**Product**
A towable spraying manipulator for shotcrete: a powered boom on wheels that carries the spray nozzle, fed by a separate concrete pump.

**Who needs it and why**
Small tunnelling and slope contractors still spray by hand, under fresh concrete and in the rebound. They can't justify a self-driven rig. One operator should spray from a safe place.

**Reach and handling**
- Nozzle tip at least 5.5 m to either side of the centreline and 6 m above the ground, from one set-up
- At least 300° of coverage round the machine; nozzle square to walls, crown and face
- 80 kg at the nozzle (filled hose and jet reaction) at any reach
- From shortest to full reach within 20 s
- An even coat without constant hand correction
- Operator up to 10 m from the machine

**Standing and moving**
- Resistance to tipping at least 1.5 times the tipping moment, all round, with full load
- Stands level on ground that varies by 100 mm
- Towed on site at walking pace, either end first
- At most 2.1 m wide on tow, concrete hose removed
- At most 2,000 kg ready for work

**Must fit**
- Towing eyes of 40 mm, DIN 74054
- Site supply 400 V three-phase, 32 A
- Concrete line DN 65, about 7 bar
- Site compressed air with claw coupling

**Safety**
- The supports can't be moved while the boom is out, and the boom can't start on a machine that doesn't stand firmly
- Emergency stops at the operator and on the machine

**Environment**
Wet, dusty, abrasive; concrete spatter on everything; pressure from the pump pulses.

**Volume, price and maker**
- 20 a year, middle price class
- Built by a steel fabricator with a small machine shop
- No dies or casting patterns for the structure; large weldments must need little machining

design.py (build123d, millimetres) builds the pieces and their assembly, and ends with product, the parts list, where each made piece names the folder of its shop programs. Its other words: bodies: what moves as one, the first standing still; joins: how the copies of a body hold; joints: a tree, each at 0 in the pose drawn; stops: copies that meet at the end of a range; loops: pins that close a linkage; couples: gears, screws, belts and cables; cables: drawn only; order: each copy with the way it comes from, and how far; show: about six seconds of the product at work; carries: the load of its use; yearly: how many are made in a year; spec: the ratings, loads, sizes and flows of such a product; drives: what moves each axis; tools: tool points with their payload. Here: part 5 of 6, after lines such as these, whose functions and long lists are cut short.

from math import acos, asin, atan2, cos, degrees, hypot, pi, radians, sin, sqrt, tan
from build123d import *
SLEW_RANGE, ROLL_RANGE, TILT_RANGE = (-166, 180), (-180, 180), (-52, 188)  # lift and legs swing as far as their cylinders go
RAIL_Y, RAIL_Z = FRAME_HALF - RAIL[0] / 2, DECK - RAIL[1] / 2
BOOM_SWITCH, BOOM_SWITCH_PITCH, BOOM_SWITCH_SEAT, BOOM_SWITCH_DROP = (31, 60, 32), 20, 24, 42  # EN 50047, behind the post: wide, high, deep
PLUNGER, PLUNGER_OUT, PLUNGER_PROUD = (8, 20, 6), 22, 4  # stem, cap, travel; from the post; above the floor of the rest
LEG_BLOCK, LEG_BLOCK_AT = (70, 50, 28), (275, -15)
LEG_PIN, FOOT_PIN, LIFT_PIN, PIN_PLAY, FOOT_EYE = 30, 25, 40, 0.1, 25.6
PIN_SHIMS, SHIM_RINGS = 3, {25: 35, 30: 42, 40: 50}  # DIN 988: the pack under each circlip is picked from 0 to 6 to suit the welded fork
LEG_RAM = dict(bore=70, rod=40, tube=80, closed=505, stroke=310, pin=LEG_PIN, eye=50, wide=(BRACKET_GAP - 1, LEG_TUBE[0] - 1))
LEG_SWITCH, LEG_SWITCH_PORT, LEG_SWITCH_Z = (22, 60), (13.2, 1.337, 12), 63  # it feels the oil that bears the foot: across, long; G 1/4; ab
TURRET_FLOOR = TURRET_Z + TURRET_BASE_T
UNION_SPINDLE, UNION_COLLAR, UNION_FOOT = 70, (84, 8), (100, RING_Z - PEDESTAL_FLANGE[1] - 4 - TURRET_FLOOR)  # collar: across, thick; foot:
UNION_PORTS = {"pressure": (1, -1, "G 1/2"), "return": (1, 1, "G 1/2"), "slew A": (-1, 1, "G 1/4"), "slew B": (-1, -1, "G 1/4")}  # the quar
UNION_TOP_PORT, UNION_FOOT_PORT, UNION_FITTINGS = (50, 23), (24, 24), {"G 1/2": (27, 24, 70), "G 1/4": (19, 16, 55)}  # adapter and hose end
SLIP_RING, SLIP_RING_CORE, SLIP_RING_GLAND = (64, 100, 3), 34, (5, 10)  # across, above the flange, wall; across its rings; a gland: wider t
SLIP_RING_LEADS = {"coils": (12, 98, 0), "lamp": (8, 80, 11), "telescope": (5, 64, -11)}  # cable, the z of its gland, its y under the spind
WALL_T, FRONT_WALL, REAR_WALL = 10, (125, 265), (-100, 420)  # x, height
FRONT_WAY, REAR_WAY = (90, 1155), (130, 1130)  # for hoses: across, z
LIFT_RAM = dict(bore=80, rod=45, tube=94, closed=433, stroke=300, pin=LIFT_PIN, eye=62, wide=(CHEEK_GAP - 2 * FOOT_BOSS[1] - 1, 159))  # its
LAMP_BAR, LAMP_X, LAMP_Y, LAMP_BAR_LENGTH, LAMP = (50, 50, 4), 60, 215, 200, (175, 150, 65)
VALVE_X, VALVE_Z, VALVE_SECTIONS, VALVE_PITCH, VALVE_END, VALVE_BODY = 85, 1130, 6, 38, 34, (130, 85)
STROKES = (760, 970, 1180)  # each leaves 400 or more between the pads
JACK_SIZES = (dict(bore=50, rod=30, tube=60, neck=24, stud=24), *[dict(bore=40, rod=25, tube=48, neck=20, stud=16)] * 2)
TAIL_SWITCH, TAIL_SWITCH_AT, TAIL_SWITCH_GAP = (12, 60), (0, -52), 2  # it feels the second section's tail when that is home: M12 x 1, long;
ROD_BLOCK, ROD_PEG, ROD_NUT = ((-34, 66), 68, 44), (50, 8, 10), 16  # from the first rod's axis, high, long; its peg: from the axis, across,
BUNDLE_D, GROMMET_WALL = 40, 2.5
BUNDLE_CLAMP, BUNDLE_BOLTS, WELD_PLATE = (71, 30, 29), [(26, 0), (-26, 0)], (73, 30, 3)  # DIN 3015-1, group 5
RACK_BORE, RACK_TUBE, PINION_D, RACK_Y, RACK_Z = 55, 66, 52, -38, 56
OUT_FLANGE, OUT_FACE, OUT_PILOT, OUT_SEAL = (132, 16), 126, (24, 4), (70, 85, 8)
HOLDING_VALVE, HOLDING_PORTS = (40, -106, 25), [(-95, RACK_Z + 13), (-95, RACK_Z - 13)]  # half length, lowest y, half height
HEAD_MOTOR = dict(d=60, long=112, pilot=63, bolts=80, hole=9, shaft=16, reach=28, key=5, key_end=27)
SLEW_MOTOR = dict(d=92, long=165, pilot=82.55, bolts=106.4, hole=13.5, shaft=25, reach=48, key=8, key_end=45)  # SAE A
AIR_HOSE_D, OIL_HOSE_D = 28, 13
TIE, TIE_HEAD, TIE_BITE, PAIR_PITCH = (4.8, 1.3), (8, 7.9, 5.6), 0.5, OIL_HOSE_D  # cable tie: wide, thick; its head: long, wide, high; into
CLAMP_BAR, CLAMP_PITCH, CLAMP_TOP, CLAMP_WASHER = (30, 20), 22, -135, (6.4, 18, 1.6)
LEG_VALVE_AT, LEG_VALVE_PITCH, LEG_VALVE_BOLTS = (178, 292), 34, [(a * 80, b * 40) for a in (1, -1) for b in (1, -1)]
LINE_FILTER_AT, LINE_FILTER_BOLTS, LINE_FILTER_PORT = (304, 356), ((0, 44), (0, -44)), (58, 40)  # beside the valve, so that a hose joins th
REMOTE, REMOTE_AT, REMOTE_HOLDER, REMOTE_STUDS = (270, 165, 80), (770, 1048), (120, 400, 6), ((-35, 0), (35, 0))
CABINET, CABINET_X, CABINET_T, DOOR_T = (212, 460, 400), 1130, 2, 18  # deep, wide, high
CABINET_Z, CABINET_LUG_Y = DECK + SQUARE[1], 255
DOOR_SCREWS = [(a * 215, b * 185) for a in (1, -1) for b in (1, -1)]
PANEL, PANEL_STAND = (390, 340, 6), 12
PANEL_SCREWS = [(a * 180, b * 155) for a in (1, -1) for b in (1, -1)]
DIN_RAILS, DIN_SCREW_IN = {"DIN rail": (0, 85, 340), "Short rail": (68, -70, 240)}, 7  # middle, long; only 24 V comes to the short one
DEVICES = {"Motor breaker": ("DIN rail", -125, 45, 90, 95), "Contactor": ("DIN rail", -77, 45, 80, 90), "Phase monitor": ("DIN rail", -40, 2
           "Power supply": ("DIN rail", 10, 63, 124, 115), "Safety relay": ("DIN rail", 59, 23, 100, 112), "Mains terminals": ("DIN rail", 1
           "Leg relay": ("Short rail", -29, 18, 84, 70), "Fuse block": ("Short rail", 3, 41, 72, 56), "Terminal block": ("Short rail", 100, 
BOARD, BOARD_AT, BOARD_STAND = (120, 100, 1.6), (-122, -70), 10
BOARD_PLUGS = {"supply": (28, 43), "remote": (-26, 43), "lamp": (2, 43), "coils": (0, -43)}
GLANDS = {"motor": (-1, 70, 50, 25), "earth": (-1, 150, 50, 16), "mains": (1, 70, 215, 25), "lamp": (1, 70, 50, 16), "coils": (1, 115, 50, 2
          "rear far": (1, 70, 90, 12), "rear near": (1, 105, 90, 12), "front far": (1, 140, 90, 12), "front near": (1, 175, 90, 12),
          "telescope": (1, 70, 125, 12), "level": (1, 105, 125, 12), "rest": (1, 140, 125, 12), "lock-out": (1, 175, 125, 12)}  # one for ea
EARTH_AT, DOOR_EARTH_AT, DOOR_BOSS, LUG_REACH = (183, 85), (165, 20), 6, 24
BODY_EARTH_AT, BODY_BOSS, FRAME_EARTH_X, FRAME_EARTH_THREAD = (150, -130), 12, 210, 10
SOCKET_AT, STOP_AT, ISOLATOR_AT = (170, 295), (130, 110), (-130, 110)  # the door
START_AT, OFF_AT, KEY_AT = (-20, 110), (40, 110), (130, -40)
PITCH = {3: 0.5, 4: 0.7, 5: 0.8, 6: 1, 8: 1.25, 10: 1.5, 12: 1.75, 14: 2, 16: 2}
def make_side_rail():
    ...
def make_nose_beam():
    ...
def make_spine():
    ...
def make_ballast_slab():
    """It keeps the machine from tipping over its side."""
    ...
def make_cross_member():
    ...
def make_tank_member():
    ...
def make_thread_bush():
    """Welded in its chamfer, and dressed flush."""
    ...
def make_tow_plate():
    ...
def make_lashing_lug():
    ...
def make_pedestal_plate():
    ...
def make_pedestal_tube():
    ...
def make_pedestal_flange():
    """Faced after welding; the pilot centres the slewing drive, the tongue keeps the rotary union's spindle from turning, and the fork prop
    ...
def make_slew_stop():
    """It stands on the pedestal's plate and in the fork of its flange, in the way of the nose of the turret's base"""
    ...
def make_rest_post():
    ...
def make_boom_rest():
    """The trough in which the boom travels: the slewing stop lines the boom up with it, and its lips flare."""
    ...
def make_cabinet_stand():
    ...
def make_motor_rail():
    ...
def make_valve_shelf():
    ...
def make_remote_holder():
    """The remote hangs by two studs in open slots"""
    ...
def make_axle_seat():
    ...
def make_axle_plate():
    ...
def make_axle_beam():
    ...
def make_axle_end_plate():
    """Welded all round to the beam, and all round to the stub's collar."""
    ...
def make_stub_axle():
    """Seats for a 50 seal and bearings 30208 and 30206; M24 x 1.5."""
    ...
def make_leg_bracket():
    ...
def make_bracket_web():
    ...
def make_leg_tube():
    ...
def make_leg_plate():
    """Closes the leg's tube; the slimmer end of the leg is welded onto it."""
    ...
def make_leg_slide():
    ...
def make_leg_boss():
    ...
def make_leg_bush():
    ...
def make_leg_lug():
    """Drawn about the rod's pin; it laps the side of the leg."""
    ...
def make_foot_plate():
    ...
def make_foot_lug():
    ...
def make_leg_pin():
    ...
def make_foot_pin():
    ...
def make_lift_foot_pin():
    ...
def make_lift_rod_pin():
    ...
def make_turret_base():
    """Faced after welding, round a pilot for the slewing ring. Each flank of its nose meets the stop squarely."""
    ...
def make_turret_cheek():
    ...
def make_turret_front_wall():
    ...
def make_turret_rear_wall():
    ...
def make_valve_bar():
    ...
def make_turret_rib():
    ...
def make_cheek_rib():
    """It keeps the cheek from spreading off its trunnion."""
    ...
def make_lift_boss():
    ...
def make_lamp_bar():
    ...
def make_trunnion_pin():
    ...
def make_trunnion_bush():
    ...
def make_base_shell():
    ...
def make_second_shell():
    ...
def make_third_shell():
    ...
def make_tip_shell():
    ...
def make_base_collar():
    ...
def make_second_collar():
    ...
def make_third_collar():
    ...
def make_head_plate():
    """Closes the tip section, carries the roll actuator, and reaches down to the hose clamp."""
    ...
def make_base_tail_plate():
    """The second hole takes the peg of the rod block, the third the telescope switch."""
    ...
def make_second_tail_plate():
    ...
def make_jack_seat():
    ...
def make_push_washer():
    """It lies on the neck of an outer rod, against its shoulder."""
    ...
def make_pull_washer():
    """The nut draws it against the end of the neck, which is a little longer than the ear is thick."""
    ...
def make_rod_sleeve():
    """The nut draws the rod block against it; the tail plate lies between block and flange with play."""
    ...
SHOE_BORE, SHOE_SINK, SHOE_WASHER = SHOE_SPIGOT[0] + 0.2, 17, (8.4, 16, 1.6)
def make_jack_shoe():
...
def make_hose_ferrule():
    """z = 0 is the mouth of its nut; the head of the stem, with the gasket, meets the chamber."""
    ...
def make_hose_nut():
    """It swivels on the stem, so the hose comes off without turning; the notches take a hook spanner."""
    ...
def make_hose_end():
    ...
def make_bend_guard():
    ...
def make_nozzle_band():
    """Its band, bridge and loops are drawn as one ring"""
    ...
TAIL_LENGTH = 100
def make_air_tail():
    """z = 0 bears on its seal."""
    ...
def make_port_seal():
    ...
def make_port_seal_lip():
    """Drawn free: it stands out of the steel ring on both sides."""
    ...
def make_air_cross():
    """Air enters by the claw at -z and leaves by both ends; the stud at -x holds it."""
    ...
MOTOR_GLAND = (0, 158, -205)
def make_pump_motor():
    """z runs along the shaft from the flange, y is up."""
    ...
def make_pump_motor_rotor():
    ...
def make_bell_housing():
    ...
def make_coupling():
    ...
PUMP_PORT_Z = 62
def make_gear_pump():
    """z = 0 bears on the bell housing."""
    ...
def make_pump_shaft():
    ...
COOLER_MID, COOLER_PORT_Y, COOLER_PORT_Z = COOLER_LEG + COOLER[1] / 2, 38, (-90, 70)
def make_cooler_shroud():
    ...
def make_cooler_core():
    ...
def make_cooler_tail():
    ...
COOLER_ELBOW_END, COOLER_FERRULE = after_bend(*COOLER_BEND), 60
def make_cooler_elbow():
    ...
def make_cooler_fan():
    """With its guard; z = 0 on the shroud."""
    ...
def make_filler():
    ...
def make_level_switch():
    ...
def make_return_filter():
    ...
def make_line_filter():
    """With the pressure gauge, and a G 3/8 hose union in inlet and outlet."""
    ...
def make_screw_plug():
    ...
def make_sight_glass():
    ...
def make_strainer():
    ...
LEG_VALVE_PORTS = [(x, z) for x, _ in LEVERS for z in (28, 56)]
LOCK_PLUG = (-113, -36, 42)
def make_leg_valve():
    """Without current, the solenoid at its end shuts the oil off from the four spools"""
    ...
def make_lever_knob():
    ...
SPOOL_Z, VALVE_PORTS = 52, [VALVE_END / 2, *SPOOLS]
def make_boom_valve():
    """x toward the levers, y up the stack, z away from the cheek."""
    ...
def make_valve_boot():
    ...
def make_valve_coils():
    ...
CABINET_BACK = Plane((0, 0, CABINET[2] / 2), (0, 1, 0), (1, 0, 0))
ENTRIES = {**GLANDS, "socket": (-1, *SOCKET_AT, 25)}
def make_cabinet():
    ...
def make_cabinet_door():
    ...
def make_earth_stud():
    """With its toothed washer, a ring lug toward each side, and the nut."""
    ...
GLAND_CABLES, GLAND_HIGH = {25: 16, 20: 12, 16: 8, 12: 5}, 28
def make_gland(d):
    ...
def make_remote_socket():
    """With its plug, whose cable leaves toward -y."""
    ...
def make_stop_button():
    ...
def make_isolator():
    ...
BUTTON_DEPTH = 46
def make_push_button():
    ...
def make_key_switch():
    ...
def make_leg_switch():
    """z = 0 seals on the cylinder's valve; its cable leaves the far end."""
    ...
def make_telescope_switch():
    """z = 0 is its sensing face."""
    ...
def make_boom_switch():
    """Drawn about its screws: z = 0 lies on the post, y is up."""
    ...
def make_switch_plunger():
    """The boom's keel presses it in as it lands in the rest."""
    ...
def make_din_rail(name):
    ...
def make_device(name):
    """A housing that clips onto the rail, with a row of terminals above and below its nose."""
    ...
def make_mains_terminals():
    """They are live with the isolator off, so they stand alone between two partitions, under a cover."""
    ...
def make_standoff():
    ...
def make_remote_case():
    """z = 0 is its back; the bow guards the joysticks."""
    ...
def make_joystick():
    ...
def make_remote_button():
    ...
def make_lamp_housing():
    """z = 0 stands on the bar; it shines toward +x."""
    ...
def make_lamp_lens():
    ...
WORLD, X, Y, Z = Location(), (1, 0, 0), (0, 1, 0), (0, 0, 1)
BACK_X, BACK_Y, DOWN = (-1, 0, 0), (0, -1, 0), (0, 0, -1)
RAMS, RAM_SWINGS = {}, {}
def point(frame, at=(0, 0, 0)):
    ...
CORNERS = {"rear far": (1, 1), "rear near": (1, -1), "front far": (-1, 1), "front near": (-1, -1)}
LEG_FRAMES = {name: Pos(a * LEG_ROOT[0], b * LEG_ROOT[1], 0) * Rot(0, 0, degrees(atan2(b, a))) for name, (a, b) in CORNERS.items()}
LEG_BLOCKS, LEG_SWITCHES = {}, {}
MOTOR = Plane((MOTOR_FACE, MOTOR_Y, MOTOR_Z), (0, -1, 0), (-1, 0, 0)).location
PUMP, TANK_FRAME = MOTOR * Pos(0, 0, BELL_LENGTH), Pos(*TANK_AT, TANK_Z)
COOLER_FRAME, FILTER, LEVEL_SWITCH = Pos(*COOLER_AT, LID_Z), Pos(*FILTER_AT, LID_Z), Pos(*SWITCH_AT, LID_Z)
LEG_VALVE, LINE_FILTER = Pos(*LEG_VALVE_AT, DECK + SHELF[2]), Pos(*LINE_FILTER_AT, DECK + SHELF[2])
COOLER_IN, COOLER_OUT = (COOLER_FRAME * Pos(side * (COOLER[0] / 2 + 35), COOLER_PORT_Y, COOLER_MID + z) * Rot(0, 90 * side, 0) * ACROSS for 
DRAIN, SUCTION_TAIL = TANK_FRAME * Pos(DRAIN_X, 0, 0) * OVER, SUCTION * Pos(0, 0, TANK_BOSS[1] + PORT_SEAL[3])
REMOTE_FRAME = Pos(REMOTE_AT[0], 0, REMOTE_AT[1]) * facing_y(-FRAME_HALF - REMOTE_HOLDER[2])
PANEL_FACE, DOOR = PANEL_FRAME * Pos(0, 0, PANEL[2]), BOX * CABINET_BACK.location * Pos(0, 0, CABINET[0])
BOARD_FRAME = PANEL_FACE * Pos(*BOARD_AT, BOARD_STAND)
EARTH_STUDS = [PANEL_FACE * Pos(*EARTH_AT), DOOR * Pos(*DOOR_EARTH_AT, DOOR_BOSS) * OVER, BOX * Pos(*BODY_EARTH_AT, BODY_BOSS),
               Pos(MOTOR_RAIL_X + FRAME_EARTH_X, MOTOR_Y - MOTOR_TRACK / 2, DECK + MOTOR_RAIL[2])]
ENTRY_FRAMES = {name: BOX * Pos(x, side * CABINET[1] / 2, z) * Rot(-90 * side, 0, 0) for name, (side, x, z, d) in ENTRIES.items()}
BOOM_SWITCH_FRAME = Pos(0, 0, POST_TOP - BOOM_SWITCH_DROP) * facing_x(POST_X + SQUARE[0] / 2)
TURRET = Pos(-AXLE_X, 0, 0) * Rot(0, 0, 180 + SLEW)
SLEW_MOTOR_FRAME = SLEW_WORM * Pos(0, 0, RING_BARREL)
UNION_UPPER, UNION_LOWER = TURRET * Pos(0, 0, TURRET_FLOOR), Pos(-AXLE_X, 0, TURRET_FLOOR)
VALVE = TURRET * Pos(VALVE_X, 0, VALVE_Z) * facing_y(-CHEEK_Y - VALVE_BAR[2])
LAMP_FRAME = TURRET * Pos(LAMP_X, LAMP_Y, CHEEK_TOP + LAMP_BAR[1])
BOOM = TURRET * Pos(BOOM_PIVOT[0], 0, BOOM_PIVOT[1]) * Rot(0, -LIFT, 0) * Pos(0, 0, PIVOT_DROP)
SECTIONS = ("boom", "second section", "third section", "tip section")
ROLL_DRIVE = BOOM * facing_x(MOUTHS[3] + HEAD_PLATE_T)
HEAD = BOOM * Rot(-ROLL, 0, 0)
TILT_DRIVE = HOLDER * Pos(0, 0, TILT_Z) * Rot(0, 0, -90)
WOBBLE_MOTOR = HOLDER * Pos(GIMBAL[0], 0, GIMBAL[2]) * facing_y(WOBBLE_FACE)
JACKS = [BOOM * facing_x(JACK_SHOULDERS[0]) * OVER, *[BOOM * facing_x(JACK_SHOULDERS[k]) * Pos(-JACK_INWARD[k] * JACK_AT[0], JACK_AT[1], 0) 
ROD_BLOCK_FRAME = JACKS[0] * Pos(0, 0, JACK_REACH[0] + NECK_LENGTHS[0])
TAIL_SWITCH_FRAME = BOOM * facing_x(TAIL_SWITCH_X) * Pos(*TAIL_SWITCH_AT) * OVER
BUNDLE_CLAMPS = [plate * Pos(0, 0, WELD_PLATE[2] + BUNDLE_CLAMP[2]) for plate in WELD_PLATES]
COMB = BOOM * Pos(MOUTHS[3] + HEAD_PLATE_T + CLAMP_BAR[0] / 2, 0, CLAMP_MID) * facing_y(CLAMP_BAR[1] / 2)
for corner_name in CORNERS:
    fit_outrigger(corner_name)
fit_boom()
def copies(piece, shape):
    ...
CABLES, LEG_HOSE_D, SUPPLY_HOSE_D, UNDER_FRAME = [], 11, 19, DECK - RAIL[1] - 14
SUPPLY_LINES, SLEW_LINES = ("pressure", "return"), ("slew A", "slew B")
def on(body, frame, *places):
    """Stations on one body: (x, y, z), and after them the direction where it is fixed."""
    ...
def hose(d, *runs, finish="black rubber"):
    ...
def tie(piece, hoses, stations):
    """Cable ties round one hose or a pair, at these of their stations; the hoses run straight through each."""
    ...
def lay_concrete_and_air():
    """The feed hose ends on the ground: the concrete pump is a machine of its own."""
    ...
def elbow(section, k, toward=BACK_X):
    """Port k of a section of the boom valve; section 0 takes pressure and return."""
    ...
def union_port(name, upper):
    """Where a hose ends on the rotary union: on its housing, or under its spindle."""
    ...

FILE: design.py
def slip_ring_lead(name, upper):
    """Where a cable ends on the slip ring: at its housing, or under the spindle, between the four hoses."""
    (_, z, y), long = SLIP_RING_LEADS[name], SLIP_RING_GLAND[1]
    if upper:
        return on("turret", UNION_UPPER, (-SLIP_RING[0] / 2 - long, 0, z, BACK_X))
    return on("frame", UNION_LOWER, (0, y, RAIL_Z - TURRET_FLOOR, Z), (0, y, UNION_FOOT[1] - long, Z))


def to_pedestal(y, z):
    """From the deck, past the concrete hose, and under the cross member behind the pedestal; each hose has its own offset."""
    return on("frame", WORLD, (-330, 115 + y, 700 + z), (-460, 70 + y, 585 + z, (-2, -1, 0)))


def out_of_turret(x, y, z):
    """Through the turret's rear wall, and round toward the valve; each hose has its own offset."""
    return on("turret", TURRET, (REAR_WALL[0], y, REAR_WAY[1] + z, BACK_X), (-290 - x, y - 130, REAR_WAY[1] + z, BACK_Y))


def lay_oil_supply():
    hose(AIR_HOSE_D, on("frame", SUCTION_TAIL, (0, 0, TAIL_LENGTH, Z)), on("frame", WORLD, (225, 40, 850, BACK_Y), (320, -55, 900, X)), on("frame", PUMP, (-66, 0, PUMP_PORT_Z, X)))
    out, up = LINE_FILTER_PORT
    hose(OIL_HOSE_D + 3, on("frame", PUMP, (0, -76, PUMP_PORT_Z, BACK_Y)), on("frame", WORLD, (445, -158, 800, Y), (412, 20, 826), (400, 130, 868), (416, 300, 836, Y)), on("frame", LINE_FILTER, (out, 0, up, BACK_X)))
    hose(OIL_HOSE_D + 3, on("frame", LINE_FILTER, (-out, 0, up, BACK_X), (-out - 52, 20, up + 52, Z), (-out - 12, 4, up + 116, (1, -1, 0))), on("frame", LEG_VALVE, (76, 14, 90, DOWN)))
    decks = [(30, 235, 945), (-60, 150, 860), (-200, 105, 800)], [(25, 270, 950), (-75, 180, 860), (-200, 145, 800)]
    for line, deck in zip(SUPPLY_LINES, decks):
        side = UNION_PORTS[line][1]
        hose(SUPPLY_HOSE_D, on("frame", LEG_VALVE, (-76, 14 * side, 90, Z)), on("frame", WORLD, *deck), to_pedestal(side * UNION_FOOT_PORT[1], 20), union_port(line, False))
    hose(SUPPLY_HOSE_D + 3, on("frame", COOLER_OUT, (0, 0, TAIL_LENGTH, Z)), on("frame", WORLD, (965, 228, 1420), (1048, 210, 1330), (1062, 202, 1215, DOWN)), on("frame", FILTER, (62, 0, 27, BACK_X)))
    hose(SUPPLY_HOSE_D, on("frame", LEG_VALVE, (76, -14, 90, Z)), on("frame", COOLER_IN * COOLER_ELBOW_END.location, (0, 0, COOLER_FERRULE, DOWN)))

def lay_outrigger_hoses():
    for spool, (corner, (a, b)) in enumerate(sorted(CORNERS.items(), key=lambda item: (item[1][0], -item[1][0] * item[1][1]))):
        side, leg, junction = a * b, f"{corner} leg", LEG_BLOCKS[corner]
        for k in (0, 1):
            (x, z), lane = LEG_VALVE_PORTS[2 * spool + k], b * (236 + 14 * k)
            hose(LEG_HOSE_D, on("frame", LEG_VALVE, (x, -44, z, BACK_Y), (x, -92 - 16 * k, -24, DOWN)),
                 on("frame", WORLD, (LEG_VALVE_AT[0] + x + a * 90, (lane + 190) / 2, UNDER_FRAME + 6), (a * 560, lane, UNDER_FRAME, (a, 0, 0)), (a * 820, lane, UNDER_FRAME, (a, 0, 0))),
                 on("frame", LEG_FRAMES[corner], (-120, side * 85, 600 - 14 * k), (60, side * 80, 612 - 14 * k), (230, side * 74, 572 - 16 * k)),
                 on(leg, junction, (-LEG_BLOCK[0] / 2 - NIPPLE, *LEG_BLOCK_INLETS[k if side < 0 else 1 - k], X)))
            nipple = LEG_VALVE_X + 28 * k - 14
            hose(LEG_HOSE_D, on(leg, junction, (*LEG_BLOCK_OUTLETS[k], LEG_BLOCK[2] + NIPPLE, Z)),
                 on(leg + " barrel", RAMS[leg], (nipple + 150, side * 140, -90), (nipple + 105, side * 95, 85), (nipple + 40, side * 36, 138 + 6 * k, (-1, -side, 0)), (nipple, 0, LEG_RAM["tube"] / 2 + 44, DOWN)))


def actuator_port(body, frame, k):
    return on(body, frame, (-HOLDING_VALVE[0] - NIPPLE, *HOLDING_PORTS[k], X))


def jack_port(k, line):
    return on(SECTIONS[k], JACKS[k] * JACK_PORTS[k][line], (0, 0, JACK_NIPPLE, DOWN))


def lay_boom_hoses():
    """Eight hoses run in one bundle from the valve along the boom, and six of them to the tip section."""
    # One valve section feeds the three telescope cylinders side by side: a pair of hoses the first through its rod, and a pair in the bundle, with tees, the other two at their barrels.
    # Each has a sequence valve with a free return in the lines where it must wait. Out: the first at once, the second from 90 bar, the third from 130. In: the third at once, the second from 90, the first from 130.
    start, end = (-70, -270, 1490, (0.2, 0.1, 1)), (1655, 85, -275, (0.1, 0.1, 1))
    clamped = [on(body, clamp, (0, BUNDLE_CLAMP[1] / 2, 0, BACK_Y), (0, -BUNDLE_CLAMP[1] / 2, 0, BACK_Y)) for body, clamp in zip(SECTIONS, BUNDLE_CLAMPS)]
    bundle = hose(BUNDLE_D, on("turret", TURRET, start, (110, -205, 1610)), on("boom", BOOM, (130, -150, -128), (370, -150, -122), (590, -178, -75)),
         clamped[0], on("boom", BOOM, (958, -185, -160), (1000, -195, -470)), on("second section", BOOM, (1125, -235, -770), (1200, -275, -550), (1120, -312, -185)),
         clamped[1], on("second section", BOOM, (1110, -85, -175), (1155, -115, -620)), on("third section", BOOM, (1285, -130, -780), (1380, -150, -560), (1315, -220, -190)),
         clamped[2], on("third section", BOOM, (1305, 12, -190), (1345, 25, -660)), on("tip section", BOOM, (1610, 90, -820), (1815, 150, -620), end))
    tie("Bundle tie", [bundle], (7, 8, 24, 25))
    tilt_pair, wobble_pair = [], []
    for section in range(3, 7):
        for k in (0, 1):
            z = VALVE_Z + VALVE_PORTS[section]
            hose(LEG_HOSE_D, elbow(section, k), on("turret", TURRET, (-20 - 14 * (7 - section), -269 - 22 * k, z + 62), (start[0] + 5 * section - 22, start[1] + 6 - 12 * k, *start[2:])))
    for k in (0, 1):
        s = 1 - 2 * k
        hose(LEG_HOSE_D, on("frame", SLEW_MOTOR_FRAME, (BRAKE_VALVE[0] - NIPPLE, *BRAKE_PORTS[k], BACK_X)), on("frame", WORLD, (-938, 215 + 15 * s, 660), (-835, 100 + 12 * s, 595)), union_port(SLEW_LINES[k], False))
        hose(LEG_HOSE_D, elbow(2, k), on("turret", TURRET, (-150, -260 - 22 * k, 1205), (-250, -110, 1180 - 14 * k), (REAR_WALL[0], -42, REAR_WAY[1] + 8 * s, X), (0, -48, FRONT_WAY[1] - 10 + 8 * s), (FRONT_WALL[0], 22, FRONT_WAY[1] + 9 * s, (1, 0.6, 0)),
                                         (215, 80, 1195 + 12 * s), (275, 150, 1180 + 14 * s)), on("lift barrel", RAMS["lift"], (LIFT_VALVE_X + 14 * s, LIFT_RAM["tube"] / 2 + 44, 0, BACK_Y)))
        hose(LEG_HOSE_D, elbow(3, k), on("turret", TURRET, (-170, -250 - 20 * k, 1300), (-290, -110, 1420 + 14 * s), (-170, -40 - 14 * k, 1570), (-60, -50 - 14 * k, 1500)), on("boom", BOOM, (-425, -78, -16 * s - 40)),
             on("boom", ROD_BLOCK_FRAME, (ROD_BLOCK[0][0] - JACK_NIPPLE, *ROD_PORTS[k], X)))
        hose(LEG_HOSE_D, on("second section", BOOM, (1120 - 6 * s, -86, -230, Z), (1145 + 10 * s, -80, -120), (1178 + 14 * s, -78, -30, Z)), jack_port(1, k))
        hose(LEG_HOSE_D, on("third section", BOOM, (1306 + 6 * s, 12, -230, Z), (1345 + 7 * s, -35, -130), (1388 + 7 * s, -70 - 5 * s, -10, Z), (1392, -46 - 5 * s, 71 + 11 * s)), jack_port(2, k))
        split_at = lambda x, y: on("tip section", BOOM, (end[0] + x, end[1] + y, *end[2:]))
        hose(LEG_HOSE_D, split_at(-2 + 6 * s, 12), on("tip section", BOOM, (1700 + 10 * s, 98, -170), (1746 + 13 * s, 20, -150), (1746 + 13 * s, -70, -166, BACK_Y), (1746 + 13 * s, -104, -130, Z)), actuator_port("tip section", ROLL_DRIVE, k))
        comb = [on("tip section", COMB, (0, z - CLAMP_MID, -4, Z), (0, z - CLAMP_MID, CLAMP_BAR[1] + 4, Z)) for z in CLAMP_HOSES]
        aside = s * PAIR_PITCH / 2
        tilt_pair.append(hose(OIL_HOSE_D, split_at(6 * s, -11), comb[2 + k], on("tip section", BOOM, (1760, -72, -215 - 22 * k), (1840, -50 + aside, -275), (2040, aside, -448)),
                              on("head arm", HEAD, (2240 + 10 * k, 55 + aside, -395), (2325, 100 + aside, -300), (2290 + 8 * k, 130 + 14 * k, -75)), actuator_port("head arm", TILT_DRIVE, 1 - k)))
        wobble_pair.append(hose(OIL_HOSE_D, split_at(11, 6 * s), comb[k], on("tip section", BOOM, (1815, -80 + aside, -196), (2050, -35 + aside, -350 - 8 * k), (2280, aside, -440 - 18 * k)),
                                on("holder", HEAD, (2460, -10 + aside, -340), (2525 + 14 * k, -50, -150), (2600, -62 + 14 * s, -70 - 12 * s)), on("holder", WOBBLE_MOTOR, (*motor_ports(HEAD_MOTOR)[k], HEAD_MOTOR["long"] + 12, DOWN))))
    # The ties only bind each pair, and hang free with it. From comb to port the tilt hoses are 1,160 long and need 830 at the end of the roll; the wobble hoses 1,300 and 1,070.
    tie("Pair tie", tilt_pair, (4, 5, 7))
    tie("Pair tie", wobble_pair, (3, 6))


def terminal(device, side, along=0, leaving=True):
    """The upper (1) or lower (-1) row of a device on its rail."""
    rail, x, _, high, deep = DEVICES[device]
    return on("frame", PANEL_FACE, (x + along, DIN_RAILS[rail][1] + side * high / 2, 0.55 * deep, (0, side if leaving else -side, 0)))


def plug(name, along=0, leaving=True):
    x, y = BOARD_PLUGS[name]
    return on("frame", BOARD_FRAME, (x + along, y + 4 * y / abs(y), BOARD[2] + 4, (0, y if leaving else -y, 0)))


def gland(name, leaving=True):
    return on("frame", ENTRY_FRAMES[name], *[(0, 0, z, Z if leaving else DOWN) for z in (-14, GLAND_HIGH + 4)[::1 if leaving else -1]])


def field_lead(name, along):
    """From the lower row of the terminal block, and out by a gland of its own."""
    x, (_, back, up, _) = DEVICES["Terminal block"][1] + along, GLANDS[name]
    y, z = up - CABINET[2] / 2, back - CABINET_T - PANEL_STAND - PANEL[2]
    return terminal("Terminal block", -1, along) + on("frame", PANEL_FACE, (x + 12, min(y, -110) - 14, (z + 26) / 2)) + gland(name)


def lay_wiring():
    inside = lambda *places: on("frame", PANEL_FACE, *places)
    outside = lambda *places: on("frame", WORLD, *places)
    switch = lambda at, deep, along, toward: on("frame", DOOR, (at[0], at[1] + along, DOOR_T - deep, toward))
    hose(16, outside((3190, 990, 8, (-1, -0.7, 0)), (2400, 560, 8, (-1, -0.5, 0)), (1950, 350, 195), (1700, 345, 440), (1300, 345, 790), (1225, 350, 980)), gland("mains", False), inside((160, 8, 36)), terminal("Mains terminals", -1, 8, False))
    hose(9, terminal("Mains terminals", 1), inside((108, 165, 60), (20, 180, 132), (-80, 150, 128)), switch(ISOLATOR_AT, 56, 0, Z), finish="grey plastic")
    hose(9, switch(ISOLATOR_AT, 45, -11, BACK_Y), inside((-128, 20, 150), (-125, -10, 85)), terminal("Motor breaker", -1, 0, False), finish="grey plastic")
    hose(8, terminal("Motor breaker", 1), inside((-101, 160, 51, X)), terminal("Contactor", 1, 0, False), finish="grey plastic")
    hose(14, terminal("Contactor", -1), inside((-120, -30, 75), (-170, -115, 65)), gland("motor"), outside((1150, -345, 930), (1070, -315, 1040), (960, -225, 1090)), on("frame", MOTOR, (*MOTOR_GLAND, Z)))
    hose(5, terminal("Motor breaker", 1, 14), inside((-75, 178, 54, X)), terminal("Phase monitor", 1, 0, False), finish="grey plastic")
    hose(6, terminal("Motor breaker", 1, -14), inside((-110, 182, 70), (-40, 186, 70)), terminal("Power supply", 1, -20, False), finish="grey plastic")
    hose(5, terminal("Power supply", -1, -7), terminal("Fuse block", 1, 0, False), finish="blue plastic")
    hose(5, terminal("Fuse block", -1, 12), inside((26, -124, 28, X)), terminal("Terminal block", -1, -60, False), finish="blue plastic")
    hose(5, terminal("Terminal block", 1, -34), inside((82, 20, 26, Y), (82, 140, 40, Y), (76, 162, 54)), terminal("Safety relay", 1, 8, False), finish="blue plastic")
    # Both channels of the stop circuit: safety relay - stop button - off button - socket - stop on the remote - socket - safety relay.
    socket = lambda x, toward: on("frame", ENTRY_FRAMES["socket"], (x, 5, -8, toward))
    hose(5, terminal("Safety relay", 1, 2), inside((70, 168, 95), (115, 135, 135)), switch(STOP_AT, 52, 0, Z), finish="yellow plastic")
    hose(5, switch(STOP_AT, 42, 11, Y), inside((85, 160, 168, BACK_X)), switch(OFF_AT, 40, 11, BACK_Y), finish="yellow plastic")
    hose(5, switch(OFF_AT, 40, -11, BACK_Y), inside((-20, 50, 165), (-150, 70, 145)), socket(6, Z), finish="yellow plastic")
    hose(5, socket(-6, DOWN), inside((-150, 140, 140), (10, 180, 110), (50, 165, 70)), terminal("Safety relay", 1, -8, False), finish="yellow plastic")
    # Its reset: safety relay - start button - the contactor's NC contact - safety relay.
    hose(4, terminal("Safety relay", 1, -3), inside((45, 160, 95), (0, 130, 140)), switch(START_AT, BUTTON_DEPTH, 0, Z), finish="blue plastic")
    hose(4, switch(START_AT, 40, 11, Y), inside((-40, 160, 130), (-58, 152, 70)), terminal("Contactor", 1, 16, False), finish="blue plastic")
    hose(4, terminal("Contactor", -1, 10), inside((-40, 0, 80), (30, 0, 80)), terminal("Safety relay", -1, -3, False), finish="blue plastic")
    hose(4, terminal("Safety relay", -1, -8), inside((28, 6, 70), (-10, 6, 68)), terminal("Phase monitor", -1, 5, False), finish="blue plastic")
    hose(3, terminal("Phase monitor", -1, -1), inside((-51, 22, 52, BACK_X)), terminal("Contactor", -1, 16, False), finish="blue plastic")
    # The key gives the relay's second output to the leg valve, through the boom and telescope switches, or, through the leg switches, to the relay that feeds the board.
    hose(5, terminal("Safety relay", -1, 5), inside((75, 0, 85), (120, -35, 140)), switch(KEY_AT, BUTTON_DEPTH, 0, Z), finish="blue plastic")
    hose(5, switch(KEY_AT, 40, 11, Y), inside((138, -8, 130), (136, -16, 50)), terminal("Terminal block", 1, 34, False), finish="blue plastic")
    hose(5, switch(KEY_AT, 40, -11, BACK_Y), inside((152, -62, 130), (156, -18, 60)), terminal("Terminal block", 1, 55, False), finish="blue plastic")
    hose(4, terminal("Terminal block", 1, -50), inside((32, -14, 36), (-8, -8, 38)), terminal("Leg relay", 1, 4, False), finish="blue plastic")
    hose(5, terminal("Fuse block", -1, -12), inside((-19, -130, 35, BACK_X)), terminal("Leg relay", -1, 0, False), finish="blue plastic")
    hose(5, terminal("Leg relay", 1, -4), inside((-62, 2, 26, BACK_X)), plug("supply", 0, False), finish="blue plastic")
    down = lambda name, k: outside((CABINET_X + GLANDS[name][1] - 12, 305 + 6 * k, CABINET_Z + GLANDS[name][2] - 40), (1150, 310, 809 + 6 * k))
    hose(5, field_lead("lock-out", 55), down("lock-out", 4), outside((1100, 230, 760), (1090, 240, 640), (1000, 292, UNDER_FRAME, BACK_X), (200, 292, UNDER_FRAME, BACK_X), (40, 200, 740)),
         on("frame", LEG_VALVE, (*LOCK_PLUG, Y)))
    hose(5, field_lead("rest", 39), down("rest", 5), outside((1095, 200, 805), (1085, 60, 790), (1000, 10, 786, BACK_X), (740, 0, 790, BACK_X), (682, 0, 860, Z), (682, 0, 1340, Z)),
         on("frame", BOOM_SWITCH_FRAME, (0, -8 - BOOM_SWITCH[1], PLUNGER_OUT, Y)))
    for k, (corner, (a, b)) in enumerate(CORNERS.items()):
        lane, aside, barrel = b * (264 + 6 * k), -30 * a * b, f"{corner} leg barrel"
        along = [(1020, lane, UNDER_FRAME, BACK_X), (-960, lane, UNDER_FRAME, BACK_X)] if a < 0 else [(1100, lane - 40 * b, UNDER_FRAME - 10)]
        hose(5, field_lead(corner, 21 - 16 * k), down(corner, k), outside((1100, 200 + 6 * k, 760), (1115, 130 + 6 * k, 640), *along),
             on("frame", LEG_FRAMES[corner], (-30, aside, UNDER_FRAME, X), (40, aside, 690), (110, aside, 748, X)), on(barrel, RAMS[f"{corner} leg"], (110, aside / 3, LEG_SWITCH_Z - 4)), on(barrel, LEG_SWITCHES[corner], (0, 0, LEG_SWITCH[1], DOWN)))
    hose(6, terminal("Mains terminals", 1, 20), inside((162, 146, 18, X)), on("frame", EARTH_STUDS[0], (0, LUG_REACH, 5, BACK_Y)), finish="green plastic")
    hose(6, on("frame", EARTH_STUDS[0], (0, -LUG_REACH, 5, BACK_Y)), inside((186, 10, 50), (185, 85, 140)), on("frame", EARTH_STUDS[1], (0, -LUG_REACH, 5, Y)), finish="green plastic")
    hose(6, terminal("Mains terminals", -1, -20), inside((100, 0, 60), (90, -130, 120), (-20, -178, 128)), on("frame", EARTH_STUDS[2], (0, LUG_REACH, 5, BACK_Y)), finish="green plastic")
    hose(8, on("frame", EARTH_STUDS[2], (0, -LUG_REACH, 5, BACK_Y)), gland("earth"), outside((1240, -340, 860), (1120, -400, 812)), on("frame", EARTH_STUDS[3], (0, -LUG_REACH, 5, Y)), finish="green plastic")
    hose(7, plug("remote"), inside((-162, 20, 45), (-175, 70, 120)), on("frame", ENTRY_FRAMES["socket"], (0, -5, -8, Z)), finish="grey plastic")
    # The remote's cable is 15 m long, and is drawn without its coil
    hose(8, on("frame", ENTRY_FRAMES["socket"], (0, -52, 46, BACK_Y)), outside((1240, -330, 900), (1050, -440, 840), (860, -476, 890)), on("remote", REMOTE_FRAME, (50, -REMOTE[1] / 2, 40, Y)))
    to_turret = lambda dy: outside((1262, 318 + dy, 850), (1292, 318 + dy, 670), (1200, 200 + dy, 598), (1000, 120 + dy, 618), (560, 100 + dy, 626, BACK_X), (0, 60 + dy, 640))
    hose(12, plug("coils"), inside((-70, -160, 40), (60, -168, 70), (160, -152, 95)), gland("coils"), to_turret(0), to_pedestal(0, -2), slip_ring_lead("coils", False))
    hose(8, plug("lamp"), inside((-112, 4, 36), (-90, -40, 52), (-55, -130, 44), (20, -152, 34), (160, -152, 46)), gland("lamp"), to_turret(12), to_pedestal(14, -20), slip_ring_lead("lamp", False))
    hose(5, field_lead("telescope", -54), outside((1215, 318, 930), (1275, 338, 850)), to_turret(20)[1:], to_pedestal(-12, -32), slip_ring_lead("telescope", False))
    hose(8, field_lead("fan", 68), outside((1250, 345, 960), (1090, 330, 1130), (1020, 90, 1170), (820, 60, 1190), (690, 55, 1270)), on("frame", COOLER_FRAME, (30, -106, COOLER_MID - 28, (-1, 0, 1))))
    hose(5, field_lead("level", -44), outside((1180, 320, 1030), (1000, 340, 1200), (900, 340, 1215)), on("frame", LEVEL_SWITCH, (0, 0, 40, DOWN)))


def lay_turret_lines():
    """All that crosses the slewing axis goes on from the rotary union or the slip ring, and turns with the turret untwisted."""
    for k, (supply, slew) in enumerate(zip(SUPPLY_LINES, SLEW_LINES)):
        s = 1 - 2 * k
        hose(SUPPLY_HOSE_D, union_port(supply, True), out_of_turret(20, -14 * s, 25), on("turret", TURRET, (-130, -275 - 22 * k, 1150, X)), elbow(0, k, X))
        hose(LEG_HOSE_D, union_port(slew, True), out_of_turret(-8, 22 * s, -2), on("turret", TURRET, (-130, -269 - 22 * k, 1180, X)), elbow(1, k, X))
    hose(12, slip_ring_lead("coils", True), out_of_turret(-2, 0, -30), on("turret", TURRET, (-190, -220, 1120)), on("turret", VALVE, (-VALVE_BODY[0] / 2 - 44, VALVE_END + 12, 40, X)))
    hose(8, slip_ring_lead("lamp", True), out_of_turret(-30, 12, -32), on("turret", TURRET, (-235, -60, 1290), (-170, 60, 1500), (-70, 140, 1630), (40, 165, 1630), (40, 260, 1615), (15, 300, 1680)), on("turret", LAMP_FRAME, (-LAMP[2] / 2, 56, 40, X)))
    hose(5, slip_ring_lead("telescope", True), out_of_turret(-30, -12, -32),
         on("turret", TURRET, (-330, -90, 1290), (-270, 0, 1520), (-130, 30, 1560), (-70, 20, 1440)), on("boom", BOOM, (-410, 10, -170), (-410, 0, -80)), on("boom", TAIL_SWITCH_FRAME, (0, 0, TAIL_SWITCH[1], DOWN)))


lay_concrete_and_air()
lay_oil_supply()
lay_outrigger_hoses()
lay_boom_hoses()
lay_wiring()
lay_turret_lines()


if __name__ == "__main__":
    assembly = Compound(children=[
        *copies("Side rail", make_side_rail()),  # Side rail
        *copies("Cross member", make_cross_member()),  # Cross member
        *copies("Tank member", make_tank_member()),  # Tank member
        *copies("Ballast slab", make_ballast_slab()),  # Ballast slab
        *copies("Spine", make_spine()),  # Spine
        *copies("Nose beam", make_nose_beam()),  # Nose beam
        *copies("Tow plate", make_tow_plate()),  # Tow plate
        *copies("Leg bracket", make_leg_bracket()),  # Leg bracket
        *copies("Bracket web", make_bracket_web()),  # Bracket web
        *copies("Lashing lug", make_lashing_lug()),  # Lashing lug
        *copies("Axle seat", make_axle_seat()),  # Axle seat
        *copies("Pedestal flange", make_pedestal_flange()),  # Pedestal flange
        *copies("Pedestal tube", make_pedestal_tube()),  # Pedestal tube
        *copies("Pedestal plate", make_pedestal_plate()),  # Pedestal plate
        *copies("Slew stop", make_slew_stop()),  # Slew stop
        *copies("Rest post", make_rest_post()),  # Rest post
        *copies("Boom rest", make_boom_rest()),  # Boom rest
        *copies("Motor rail", make_motor_rail()),  # Motor rail
        *copies("Cabinet stand", make_cabinet_stand()),  # Cabinet stand
        *copies("Thread bush", make_thread_bush()),  # Thread bush
        *copies("Valve shelf", make_valve_shelf()),  # Valve shelf
        *copies("Remote holder", make_remote_holder()),  # Remote holder
        *copies("Towing eye", make_towing_eye()),  # Towing eye
        *copies("Screw M12x30", make_cap_screw(12, 30)),  # Screw M12x30
        *copies("Axle beam", make_axle_beam()),  # Axle beam
        *copies("Axle end plate", make_axle_end_plate()),  # Axle end plate
        *copies("Stub axle", make_stub_axle()),  # Stub axle
        *copies("Axle plate", make_axle_plate()),  # Axle plate
        *copies("Bolt M12x30", make_hex_bolt(12, 30)),  # Bolt M12x30
        *copies("Hub", make_hub()),  # Hub
        *copies("Bearing 30208 cup", make_bearing_cup("30208")),  # Bearing 30208 cup
        *copies("Bearing 30208 cone", make_bearing_cone("30208")),  # Bearing 30208 cone
        *copies("Hub seal", make_shaft_seal(50, 80)),  # Hub seal
        *copies("Bearing 30206 cup", make_bearing_cup("30206")),  # Bearing 30206 cup
        *copies("Bearing 30206 cone", make_bearing_cone("30206")),  # Bearing 30206 cone
        *copies("Hub washer", make_washer(25, 44, 4)),  # Hub washer
        *copies("Hub nut", make_nut(24, 36, 12, 4)),  # Hub nut
        *copies("Hub cap", make_hub_cap()),  # Hub cap
        *copies("Wheel rim", make_wheel_rim()),  # Wheel rim
        *copies("Tyre", make_tyre()),  # Tyre
        *copies("Wheel bolt", make_wheel_bolt()),  # Wheel bolt
        *copies("Leg tube", make_leg_tube()),  # Leg tube
        *copies("Leg boss", make_leg_boss()),  # Leg boss
        *copies("Leg plate", make_leg_plate()),  # Leg plate
        *copies("Leg slide", make_leg_slide()),  # Leg slide
        *copies("Leg block", make_leg_block()),  # Leg block
        *copies("Leg lug", make_leg_lug()),  # Leg lug
        *copies("Leg bush", make_leg_bush()),  # Leg bush
        *copies("Grease nipple", make_grease_nipple()),  # Grease nipple
        *copies("Leg pin", make_leg_pin()),  # Leg pin
        *copies("Shims 30", make_washer(30 + PIN_PLAY, SHIM_RINGS[30], PIN_SHIMS)),  # Shims 30
        *copies("Circlip 30", make_circlip(30)),  # Circlip 30
        *copies("Leg barrel", make_leg_barrel()),  # Leg barrel
        *copies("Leg rod", make_leg_rod()),  # Leg rod
        *copies("Leg switch", make_leg_switch()),  # Leg switch
        *copies("Foot plate", make_foot_plate()),  # Foot plate
        *copies("Foot lug", make_foot_lug()),  # Foot lug
        *copies("Foot pin", make_foot_pin()),  # Foot pin
        *copies("Shims 25", make_washer(25 + PIN_PLAY, SHIM_RINGS[25], PIN_SHIMS)),  # Shims 25
        *copies("Circlip 25", make_circlip(25)),  # Circlip 25
        *copies("Tank shell", make_tank_shell()),  # Tank shell
        *copies("Tank baffle", make_tank_baffle()),  # Tank baffle
        *copies("Tank end", make_tank_end()),  # Tank end
        *copies("Tank rear end", make_tank_rear_end()),  # Tank rear end
        *copies("Tank boss", make_tank_boss()),  # Tank boss
        *copies("Tank rim", make_tank_rim()),  # Tank rim
        *copies("Tank gasket", make_tank_gasket()),  # Tank gasket
        *copies("Tank lid", make_tank_lid()),  # Tank lid
        *copies("Tank skid", make_tank_skid()),  # Tank skid
        *copies("Bolt M8x16", make_hex_bolt(8, 16)),  # Bolt M8x16
        *copies("Air tail", make_air_tail()),  # Air tail
        *copies("Port seal", make_port_seal()),  # Port seal
        *copies("Port seal lip", make_port_seal_lip()),  # Port seal lip
        *copies("Drain plug", make_screw_plug()),  # Drain plug
        *copies("Sight glass", make_sight_glass()),  # Sight glass
        *copies("Strainer", make_strainer()),  # Strainer
        *copies("Cooler shroud", make_cooler_shroud()),  # Cooler shroud
        *copies("Cooler core", make_cooler_core()),  # Cooler core
        *copies("Cooler fan", make_cooler_fan()),  # Cooler fan
        *copies("Cooler elbow", make_cooler_elbow()),  # Cooler elbow
        *copies("Cooler tail", make_cooler_tail()),  # Cooler tail
        *copies("Screw M8x12", make_cap_screw(8, 12)),  # Screw M8x12
        *copies("Return filter", make_return_filter()),  # Return filter
        *copies("Screw M8x20", make_cap_screw(8, 20)),  # Screw M8x20
        *copies("Filler", make_filler()),  # Filler
        *copies("Level switch", make_level_switch()),  # Level switch
        *copies("Pump motor", make_pump_motor()),  # Pump motor
        *copies("Pump motor rotor", make_pump_motor_rotor()),  # Pump motor rotor
        *copies("Coupling", make_coupling()),  # Coupling
        *copies("Bell housing", make_bell_housing()),  # Bell housing
        *copies("Screw M12x25", make_cap_screw(12, 25)),  # Screw M12x25

        *copies("Gear pump", make_gear_pump()),  # Gear pump
        *copies("Pump shaft", make_pump_shaft()),  # Pump shaft
        *copies("Screw M8x30", make_cap_screw(8, 30)),  # Screw M8x30
        *copies("Screw M10x30", make_cap_screw(10, 30)),  # Screw M10x30
        *copies("Leg valve", make_leg_valve()),  # Leg valve
        *copies("Lever knob", make_lever_knob()),  # Lever knob
        *copies("Screw M8x16", make_cap_screw(8, 16)),  # Screw M8x16
        *copies("Line filter", make_line_filter()),  # Line filter
        *copies("Cabinet", make_cabinet()),  # Cabinet
        *copies("Gland M25", make_gland(25)),  # Gland M25
        *copies("Gland M20", make_gland(20)),  # Gland M20
        *copies("Gland M16", make_gland(16)),  # Gland M16
        *copies("Gland M12", make_gland(12)),  # Gland M12
        *copies("Remote socket", make_remote_socket()),  # Remote socket
        *copies("Mounting panel", make_mounting_panel()),  # Mounting panel
        *copies("DIN rail", make_din_rail("DIN rail")),  # DIN rail
        *copies("Short rail", make_din_rail("Short rail")),  # Short rail
        *copies("Motor breaker", make_device("Motor breaker")),  # Motor breaker
        *copies("Contactor", make_device("Contactor")),  # Contactor
        *copies("Phase monitor", make_device("Phase monitor")),  # Phase monitor
        *copies("Power supply", make_device("Power supply")),  # Power supply
        *copies("Safety relay", make_device("Safety relay")),  # Safety relay
        *copies("Leg relay", make_device("Leg relay")),  # Leg relay
        *copies("Terminal block", make_device("Terminal block")),  # Terminal block
        *copies("Fuse block", make_device("Fuse block")),  # Fuse block
        *copies("Mains terminals", make_mains_terminals()),  # Mains terminals
        *copies("Screw M4x6", make_cap_screw(4, 6)),  # Screw M4x6
        *copies("Earth stud", make_earth_stud()),  # Earth stud
        *copies("Standoff", make_standoff()),  # Standoff
        *copies("Driver board", make_driver_board()),  # Driver board
        *copies("Screw M3x6", make_cap_screw(3, 6)),  # Screw M3x6
        *copies("Screw M6x16", make_cap_screw(6, 16)),  # Screw M6x16
        *copies("Cabinet door", make_cabinet_door()),  # Cabinet door
        *copies("Stop button", make_stop_button()),  # Stop button
        *copies("Panel nut", make_nut(22, 27, 4)),  # Panel nut
        *copies("Isolator", make_isolator()),  # Isolator
        *copies("Start button", make_push_button()),  # Start button
        *copies("Off button", make_push_button()),  # Off button
        *copies("Key switch", make_key_switch()),  # Key switch
        *copies("Screw M6x30", make_cap_screw(6, 30)),  # Screw M6x30
        *copies("Boom switch", make_boom_switch()),  # Boom switch
        *copies("Switch plunger", make_switch_plunger()),  # Switch plunger
        *copies("Screw M4x30", make_cap_screw(4, 30)),  # Screw M4x30
        *copies("Slew ring", make_slew_ring()),  # Slew ring
        *copies("Slew worm", make_slew_worm()),  # Slew worm
        *copies("Slew housing", make_slew_housing()),  # Slew housing
        *copies("Slew balls", make_slew_balls()),  # Slew balls
        *copies("Slew seal", make_slew_seal()),  # Slew seal
        *copies("Slew worm cup", make_bearing_cup("30206")),  # Slew worm cup
        *copies("Slew worm cone", make_bearing_cone("30206")),  # Slew worm cone
        *copies("Screw M16x80", make_cap_screw(16, 80)),  # Screw M16x80
        *copies("Slew motor", make_slew_motor()),  # Slew motor
        *copies("Slew motor shaft", make_motor_shaft(SLEW_MOTOR)),  # Slew motor shaft
        *copies("Turret base", make_turret_base()),  # Turret base
        *copies("Turret cheek", make_turret_cheek()),  # Turret cheek
        *copies("Lift boss", make_lift_boss()),  # Lift boss
        *copies("Turret rib", make_turret_rib()),  # Turret rib
        *copies("Cheek rib", make_cheek_rib()),  # Cheek rib
        *copies("Turret front wall", make_turret_front_wall()),  # Turret front wall
        *copies("Turret rear wall", make_turret_rear_wall()),  # Turret rear wall
        *copies("Lamp bar", make_lamp_bar()),  # Lamp bar
        *copies("Valve bar", make_valve_bar()),  # Valve bar
        *copies("Front grommet", make_grommet(FRONT_WAY[0], WALL_T)),  # Front grommet
        *copies("Rear grommet", make_grommet(REAR_WAY[0], WALL_T)),  # Rear grommet
        *copies("Screw M16x45", make_cap_screw(16, 45)),  # Screw M16x45
        *copies("Rotary union housing", make_rotary_union_housing()),  # Rotary union housing
        *copies("Rotary union spindle", make_rotary_union_spindle()),  # Rotary union spindle
        *copies("Boom valve", make_boom_valve()),  # Boom valve
        *copies("Valve coils", make_valve_coils()),  # Valve coils
        *copies("Valve boot", make_valve_boot()),  # Valve boot
        *copies("Screw M8x100", make_cap_screw(8, 100)),  # Screw M8x100
        *copies("Lamp housing", make_lamp_housing()),  # Lamp housing
        *copies("Lamp lens", make_lamp_lens()),  # Lamp lens
        *copies("Screw M10x16", make_cap_screw(10, 16)),  # Screw M10x16
        *copies("Tip shell", make_tip_shell()),  # Tip shell
        *copies("Head plate", make_head_plate()),  # Head plate
        *copies("Tip tail pad", make_tip_tail_pad()),  # Tip tail pad
        *copies("Roll case", make_actuator_case(ROLL_RANGE)),  # Roll case
        *copies("Roll output", make_actuator_output()),  # Roll output
        *copies("Roll rack", make_actuator_rack(ROLL_RANGE)),  # Roll rack
        *copies("Roll bearing cup", make_bearing_cup("32912")),  # Roll bearing cup
        *copies("Roll bearing cone", make_bearing_cone("32912")),  # Roll bearing cone
        *copies("Roll seal", make_shaft_seal(*OUT_SEAL)),  # Roll seal
        *copies("Dowel", make_dowel()),  # Dowel
        *copies("Ring nut", make_ring_nut()),  # Ring nut
        *copies("Screw M8x25", make_cap_screw(8, 25)),  # Screw M8x25
        *copies("Screw M6x20", make_cap_screw(6, 20)),  # Screw M6x20
        *copies("Head motor", make_motor_case(HEAD_MOTOR)),  # Head motor
        *copies("Head motor shaft", make_motor_shaft(HEAD_MOTOR)),  # Head motor shaft
        *copies("Screw M10x45", make_cap_screw(10, 45)),  # Screw M10x45
        *copies("Hose comb", make_hose_comb()),  # Hose comb
        *copies("Comb washer", make_large_washer()),  # Comb washer
        *copies("Screw M6x40", make_cap_screw(6, 40)),  # Screw M6x40
        *copies("Third shell", make_third_shell()),  # Third shell
        *copies("Third collar", make_third_collar()),  # Third collar
        *copies("Third tail pad", make_third_tail_pad()),  # Third tail pad
        *copies("Third mouth pad", make_third_mouth_pad()),  # Third mouth pad
        *copies("Third scraper", make_third_scraper()),  # Third scraper
        *copies("Third keeper", make_third_keeper()),  # Third keeper
        *copies("Screw M4x16", make_cap_screw(4, 16)),  # Screw M4x16
        *copies("Second shell", make_second_shell()),  # Second shell
        *copies("Second collar", make_second_collar()),  # Second collar
        *copies("Hose hanger", make_hose_hanger()),  # Hose hanger
        *copies("Short hanger", make_short_hanger()),  # Short hanger
        *copies("Weld plate", make_weld_plate()),  # Weld plate
        *copies("Second tail plate", make_second_tail_plate()),  # Second tail plate
        *copies("Second tail pad", make_second_tail_pad()),  # Second tail pad
        *copies("First jack barrel", make_jack_barrel(0)),  # First jack barrel
        *copies("First jack rod", make_jack_rod(0)),  # First jack rod
        *copies("Second mouth pad", make_second_mouth_pad()),  # Second mouth pad
        *copies("Second scraper", make_second_scraper()),  # Second scraper
        *copies("Second keeper", make_second_keeper()),  # Second keeper
        *copies("Base shell", make_base_shell()),  # Base shell
        *copies("Base collar", make_base_collar()),  # Base collar
        *copies("Base tail plate", make_base_tail_plate()),  # Base tail plate
        *copies("Cradle plate", make_cradle_plate()),  # Cradle plate
        *copies("Far cradle plate", make_far_cradle_plate()),  # Far cradle plate
        *copies("Cover bracket", make_cover_bracket()),  # Cover bracket
        *copies("Rear saddle", make_rear_saddle()),  # Rear saddle
        *copies("Front saddle", make_front_saddle()),  # Front saddle
        *copies("Trunnion bush", make_trunnion_bush()),  # Trunnion bush
        *copies("Base mouth pad", make_base_mouth_pad()),  # Base mouth pad
        *copies("Base scraper", make_base_scraper()),  # Base scraper
        *copies("Base keeper", make_base_keeper()),  # Base keeper
        *copies("Second jack barrel", make_jack_barrel(1)),  # Second jack barrel
        *copies("Second jack rod", make_jack_rod(1)),  # Second jack rod
        *copies("Third jack barrel", make_jack_barrel(2)),  # Third jack barrel
        *copies("Third jack rod", make_jack_rod(2)),  # Third jack rod
        *copies("Rod block", make_rod_block()),  # Rod block
        *copies("Stem nut", make_nut(JACK_SIZES[0]["stud"], 36, ROD_NUT - 4, 4)),  # Stem nut
        *copies("Telescope switch", make_telescope_switch()),  # Telescope switch
        *copies("Rod sleeve", make_rod_sleeve()),  # Rod sleeve
        *copies("Push washer", make_push_washer()),  # Push washer
        *copies("Pull washer", make_pull_washer()),  # Pull washer
        *copies("Rod nut", make_nut(JACK_SIZES[1]["stud"], 24, ROD_NUT - 4, 4)),  # Rod nut
        *copies("Jack seat", make_jack_seat()),  # Jack seat
        *copies("Jack shoe", make_jack_shoe()),  # Jack shoe
        *copies("Shoe washer", make_washer(*SHOE_WASHER)),  # Shoe washer
        *copies("Shoe rail", make_shoe_rail()),  # Shoe rail
        *copies("Bundle clamp", make_bundle_clamp()),  # Bundle clamp
        *copies("Screw M6x45", make_cap_screw(6, 45)),  # Screw M6x45
        *copies("Boom cover", make_boom_cover()),  # Boom cover
        *copies("Button screw M6x12", make_button_screw(6, 12)),  # Button screw M6x12
        *copies("Lift barrel", make_lift_barrel()),  # Lift barrel
        *copies("Lift rod", make_lift_rod()),  # Lift rod
        *copies("Lift foot pin", make_lift_foot_pin()),  # Lift foot pin
        *copies("Shims 40", make_washer(40 + PIN_PLAY, SHIM_RINGS[40], PIN_SHIMS)),  # Shims 40
        *copies("Circlip 40", make_circlip(40)),  # Circlip 40
        *copies("Trunnion pin", make_trunnion_pin()),  # Trunnion pin
        *copies("Screw M10x25", make_cap_screw(10, 25)),  # Screw M10x25
        *copies("Lift rod pin", make_lift_rod_pin()),  # Lift rod pin
        *copies("Concrete pipe", make_concrete_pipe()),  # Concrete pipe
        *copies("Pipe collar", make_pipe_collar()),  # Pipe collar
        *copies("Rear hose tail", make_hose_tail()),  # Rear hose tail
        *copies("Coupling clamp back", make_clamp_half("coupling", True)),  # Coupling clamp back
        *copies("Coupling clamp front", make_clamp_half("coupling", False)),  # Coupling clamp front
        *copies("Front hose tail", make_hose_tail()),  # Front hose tail
        *copies("Saddle cap", make_saddle_cap()),  # Saddle cap
        *copies("Arm flange", make_arm_flange()),  # Arm flange
        *copies("Arm tube", make_arm_tube()),  # Arm tube
        *copies("Arm cap", make_arm_cap()),  # Arm cap
        *copies("Arm floor", make_arm_floor()),  # Arm floor
        *copies("Tilt case", make_actuator_case(TILT_RANGE)),  # Tilt case
        *copies("Tilt output", make_actuator_output()),  # Tilt output
        *copies("Tilt rack", make_actuator_rack(TILT_RANGE)),  # Tilt rack
        *copies("Tilt bearing cup", make_bearing_cup("32912")),  # Tilt bearing cup
        *copies("Tilt bearing cone", make_bearing_cone("32912")),  # Tilt bearing cone
        *copies("Tilt seal", make_shaft_seal(*OUT_SEAL)),  # Tilt seal
        *copies("Screw M10x35", make_cap_screw(10, 35)),  # Screw M10x35
        *copies("Holder plate", make_holder_plate()),  # Holder plate
        *copies("Holder spine", make_holder_spine()),  # Holder spine
        *copies("Pivot plate", make_pivot_plate()),  # Pivot plate
        *copies("Pivot stud", make_pivot_stud()),  # Pivot stud
        *copies("Carrier shaft", make_carrier_shaft()),  # Carrier shaft
        *copies("Carrier plate", make_carrier_plate()),  # Carrier plate
        *copies("Joint yoke", make_joint_yoke()),  # Joint yoke
        *copies("Joint cross", make_joint_cross()),  # Joint cross
        *copies("Spring pin", make_spring_pin()),  # Spring pin
        *copies("Wobble crank", make_wobble_crank()),  # Wobble crank
        *copies("Ball race", make_ball_race()),  # Ball race
        *copies("Ball ring", make_ball_ring()),  # Ball ring
        *copies("Crank bearing inner", make_crank_bearing_inner()),  # Crank bearing inner
        *copies("Crank bearing outer", make_crank_bearing_outer()),  # Crank bearing outer
        *copies("Wobble housing", make_wobble_housing()),  # Wobble housing
        *copies("Mixing chamber", make_mixing_chamber()),  # Mixing chamber
        *copies("O-ring", make_o_ring()),  # O-ring
        *copies("Air jacket", make_air_jacket()),  # Air jacket
        *copies("Face plate", make_face_plate()),  # Face plate
        *copies("Screw M8x120", make_cap_screw(8, 120)),  # Screw M8x120
        *copies("Nozzle", make_nozzle()),  # Nozzle
        *copies("Nozzle band", make_nozzle_band()),  # Nozzle band
        *copies("Hose ferrule", make_hose_ferrule()),  # Hose ferrule
        *copies("Hose nut", make_hose_nut()),  # Hose nut
        *copies("Hose end", make_hose_end()),  # Hose end
        *copies("Bend guard", make_bend_guard()),  # Bend guard
        *copies("Sleeve clamp back", make_clamp_half("sleeve", True)),  # Sleeve clamp back
        *copies("Sleeve clamp front", make_clamp_half("sleeve", False)),  # Sleeve clamp front
        *copies("Guard clamp back", make_clamp_half("guard", True)),  # Guard clamp back
        *copies("Guard clamp front", make_clamp_half("guard", False)),  # Guard clamp front
        *copies("Air cross", make_air_cross()),  # Air cross
        *copies("Remote case", make_remote_case()),  # Remote case
        *copies("Joystick", make_joystick()),  # Joystick
        *copies("Remote stop", make_remote_button()),  # Remote stop
        *copies("Remote key", make_remote_button()),  # Remote key
        *copies("Bundle tie", make_cable_tie(BUNDLE_D)),  # Bundle tie
        *copies("Pair tie", make_cable_tie(OIL_HOSE_D, PAIR_PITCH)),  # Pair tie
    ])


S355, S235, ALLOY, BRONZE, ALUMINIUM, ACETAL = "structural steel S355", "mild steel S235", "alloy steel 42CrMo4", "phosphor bronze", "aluminium 6061-T6", "acetal (POM)"
GREY, BLUE, RED, BLACK, ZINC = "#dde2ea paint", "#27379a paint", "#d8242c paint", "#17171a paint", "zinc steel"
WHEEL_UNIT = "disc wheel 6.00 x 15, six holes with 60 degree cone seats on 170, with tyre 7.00-15"
LEG_RAM_UNIT = "hydraulic cylinder 70/40 x 310, cross tubes for 30 mm pins, double check valve with gauge port G 1/4, 250 bar"
LIFT_RAM_UNIT = "hydraulic cylinder 80/45 x 300, cross tubes for 40 mm pins, counterbalance valve, 210 bar"
JACK_UNITS = [f"hydraulic cylinder {size['bore']}/{size['rod']} x {stroke}, nose mount, {feed}, 210 bar"
              for size, stroke, feed in zip(JACK_SIZES, STROKES, ("fed through the rod", *["with counterbalance and sequence valves and transfer pipe"] * 2))]
ROLL_UNIT, TILT_UNIT = (f"hydraulic rack and pinion rotary actuator, bore {RACK_BORE}, {high - low} degrees, 840 N m at 160 bar, flange output for 2,500 N m of bending, counterbalance valves, 210 bar"
                        for low, high in (ROLL_RANGE, TILT_RANGE))
CRANK_BEARING_UNIT = "deep groove ball bearing 61912-2RS, 60 x 85 x 13"
HEAD_MOTOR_UNIT = "hydraulic orbital motor 50 cm3, 46 N m, two-bolt flange, keyed shaft 16"
SLEW_MOTOR_UNIT = "hydraulic orbital motor 160 cm3, 300 N m, SAE A, keyed shaft 25, with brake valve"
SLEW_UNIT = "enclosed slewing drive, worm reducer 62:1 on a four-point ball bearing 335"
UNION_UNIT = "hydraulic rotary union, four ways (2 x G 1/2, 2 x G 1/4) with adapters, 250 bar, with slip ring 24 x 10 A, 24 V, IP67, and its leads"
HOSE_UNIT = "concrete spraying hose DN 65, nozzle end with ferrule, swivel nut M76 x 4, gasket and bend guard"
MOTOR_UNIT = "IEC motor 132S B35, 5.5 kW, 1450 rpm, 400/690 V"
PUMP_UNIT = "gear pump group 2, 11 cm3, 16 l/min, 210 bar"
COOLER_UNIT = "oil cooler 2.5 kW with guarded fan 24 V 60 W"
LEG_VALVE_UNIT = "monoblock lever valve, four spools, with relief valve 180 bar, carry-over and lock-out solenoid 24 V 0.8 A, 40 l/min"
BOOM_VALVE_UNIT = "proportional valve bank, six sections with port reliefs, dump valve, coils 24 V 0.8 A, with hand levers"
REMOTE_UNIT = "cable remote control 24 V, three joysticks, key, RS-485, emergency stop with two hard-wired NC contacts"
LAMP_UNIT = "LED work lamp 24 V 48 W, IP67"
TIE_UNIT = "nylon hose tie, 4.8 wide, drawn closed and trimmed"
PORT_SEAL_UNIT = "bonded seal G 3/4, 27.05 x 34.93 x 2.49, nitrile, 400 bar"
BOOM_SWITCH_UNIT = "plunger limit switch EN 50047, 1 NO + 1 NC with positive opening, 24 V 3 A, IP67"


def made(piece, material, finish):
    return {"folder": piece.lower().replace(" ", "_"), "material": material, "finish": finish}


def bought(name, material, finish, grams, threads=(), **more):
    return {"bought": name, "material": material, "finish": finish, "grams": grams, **({"threads": threads} if threads else {}), **more}


def tapped(d, start, end, places=((0, 0),), plane=Plane.XY, pitch=None, male=False):
    return [{"male": male, "d": d, "pitch": pitch or PITCH[d], "from": point(plane.location, (*at, start)), "to": point(plane.location, (*at, end))} for at in places]


def studded(d, start, end, pitch, plane=Plane.XY):
    return tapped(d, start, end, plane=plane, pitch=pitch, male=True)


def rod_thread(k):
    return studded(JACK_SIZES[k]["stud"], ROD_ENDS[k], ROD_THREADS[k], 1.5)


CABINET_THREADS = (tapped(6, BODY_BOSS, CABINET_T, [BODY_EARTH_AT]) + tapped(6, CABINET[0], CABINET[0] - 20, DOOR_SCREWS, CABINET_BACK) + tapped(6, CABINET_T + PANEL_STAND, CABINET_T, PANEL_SCREWS, CABINET_BACK)
                   + [t for side, x, z, d in ENTRIES.values() for t in tapped(d, -side * CABINET[1] / 2, -side * (CABINET[1] / 2 - 8), [(x, z)], Plane.XZ, 1.5)])
TELESCOPE = [f"telescope {k}" for k in (1, 2, 3)]
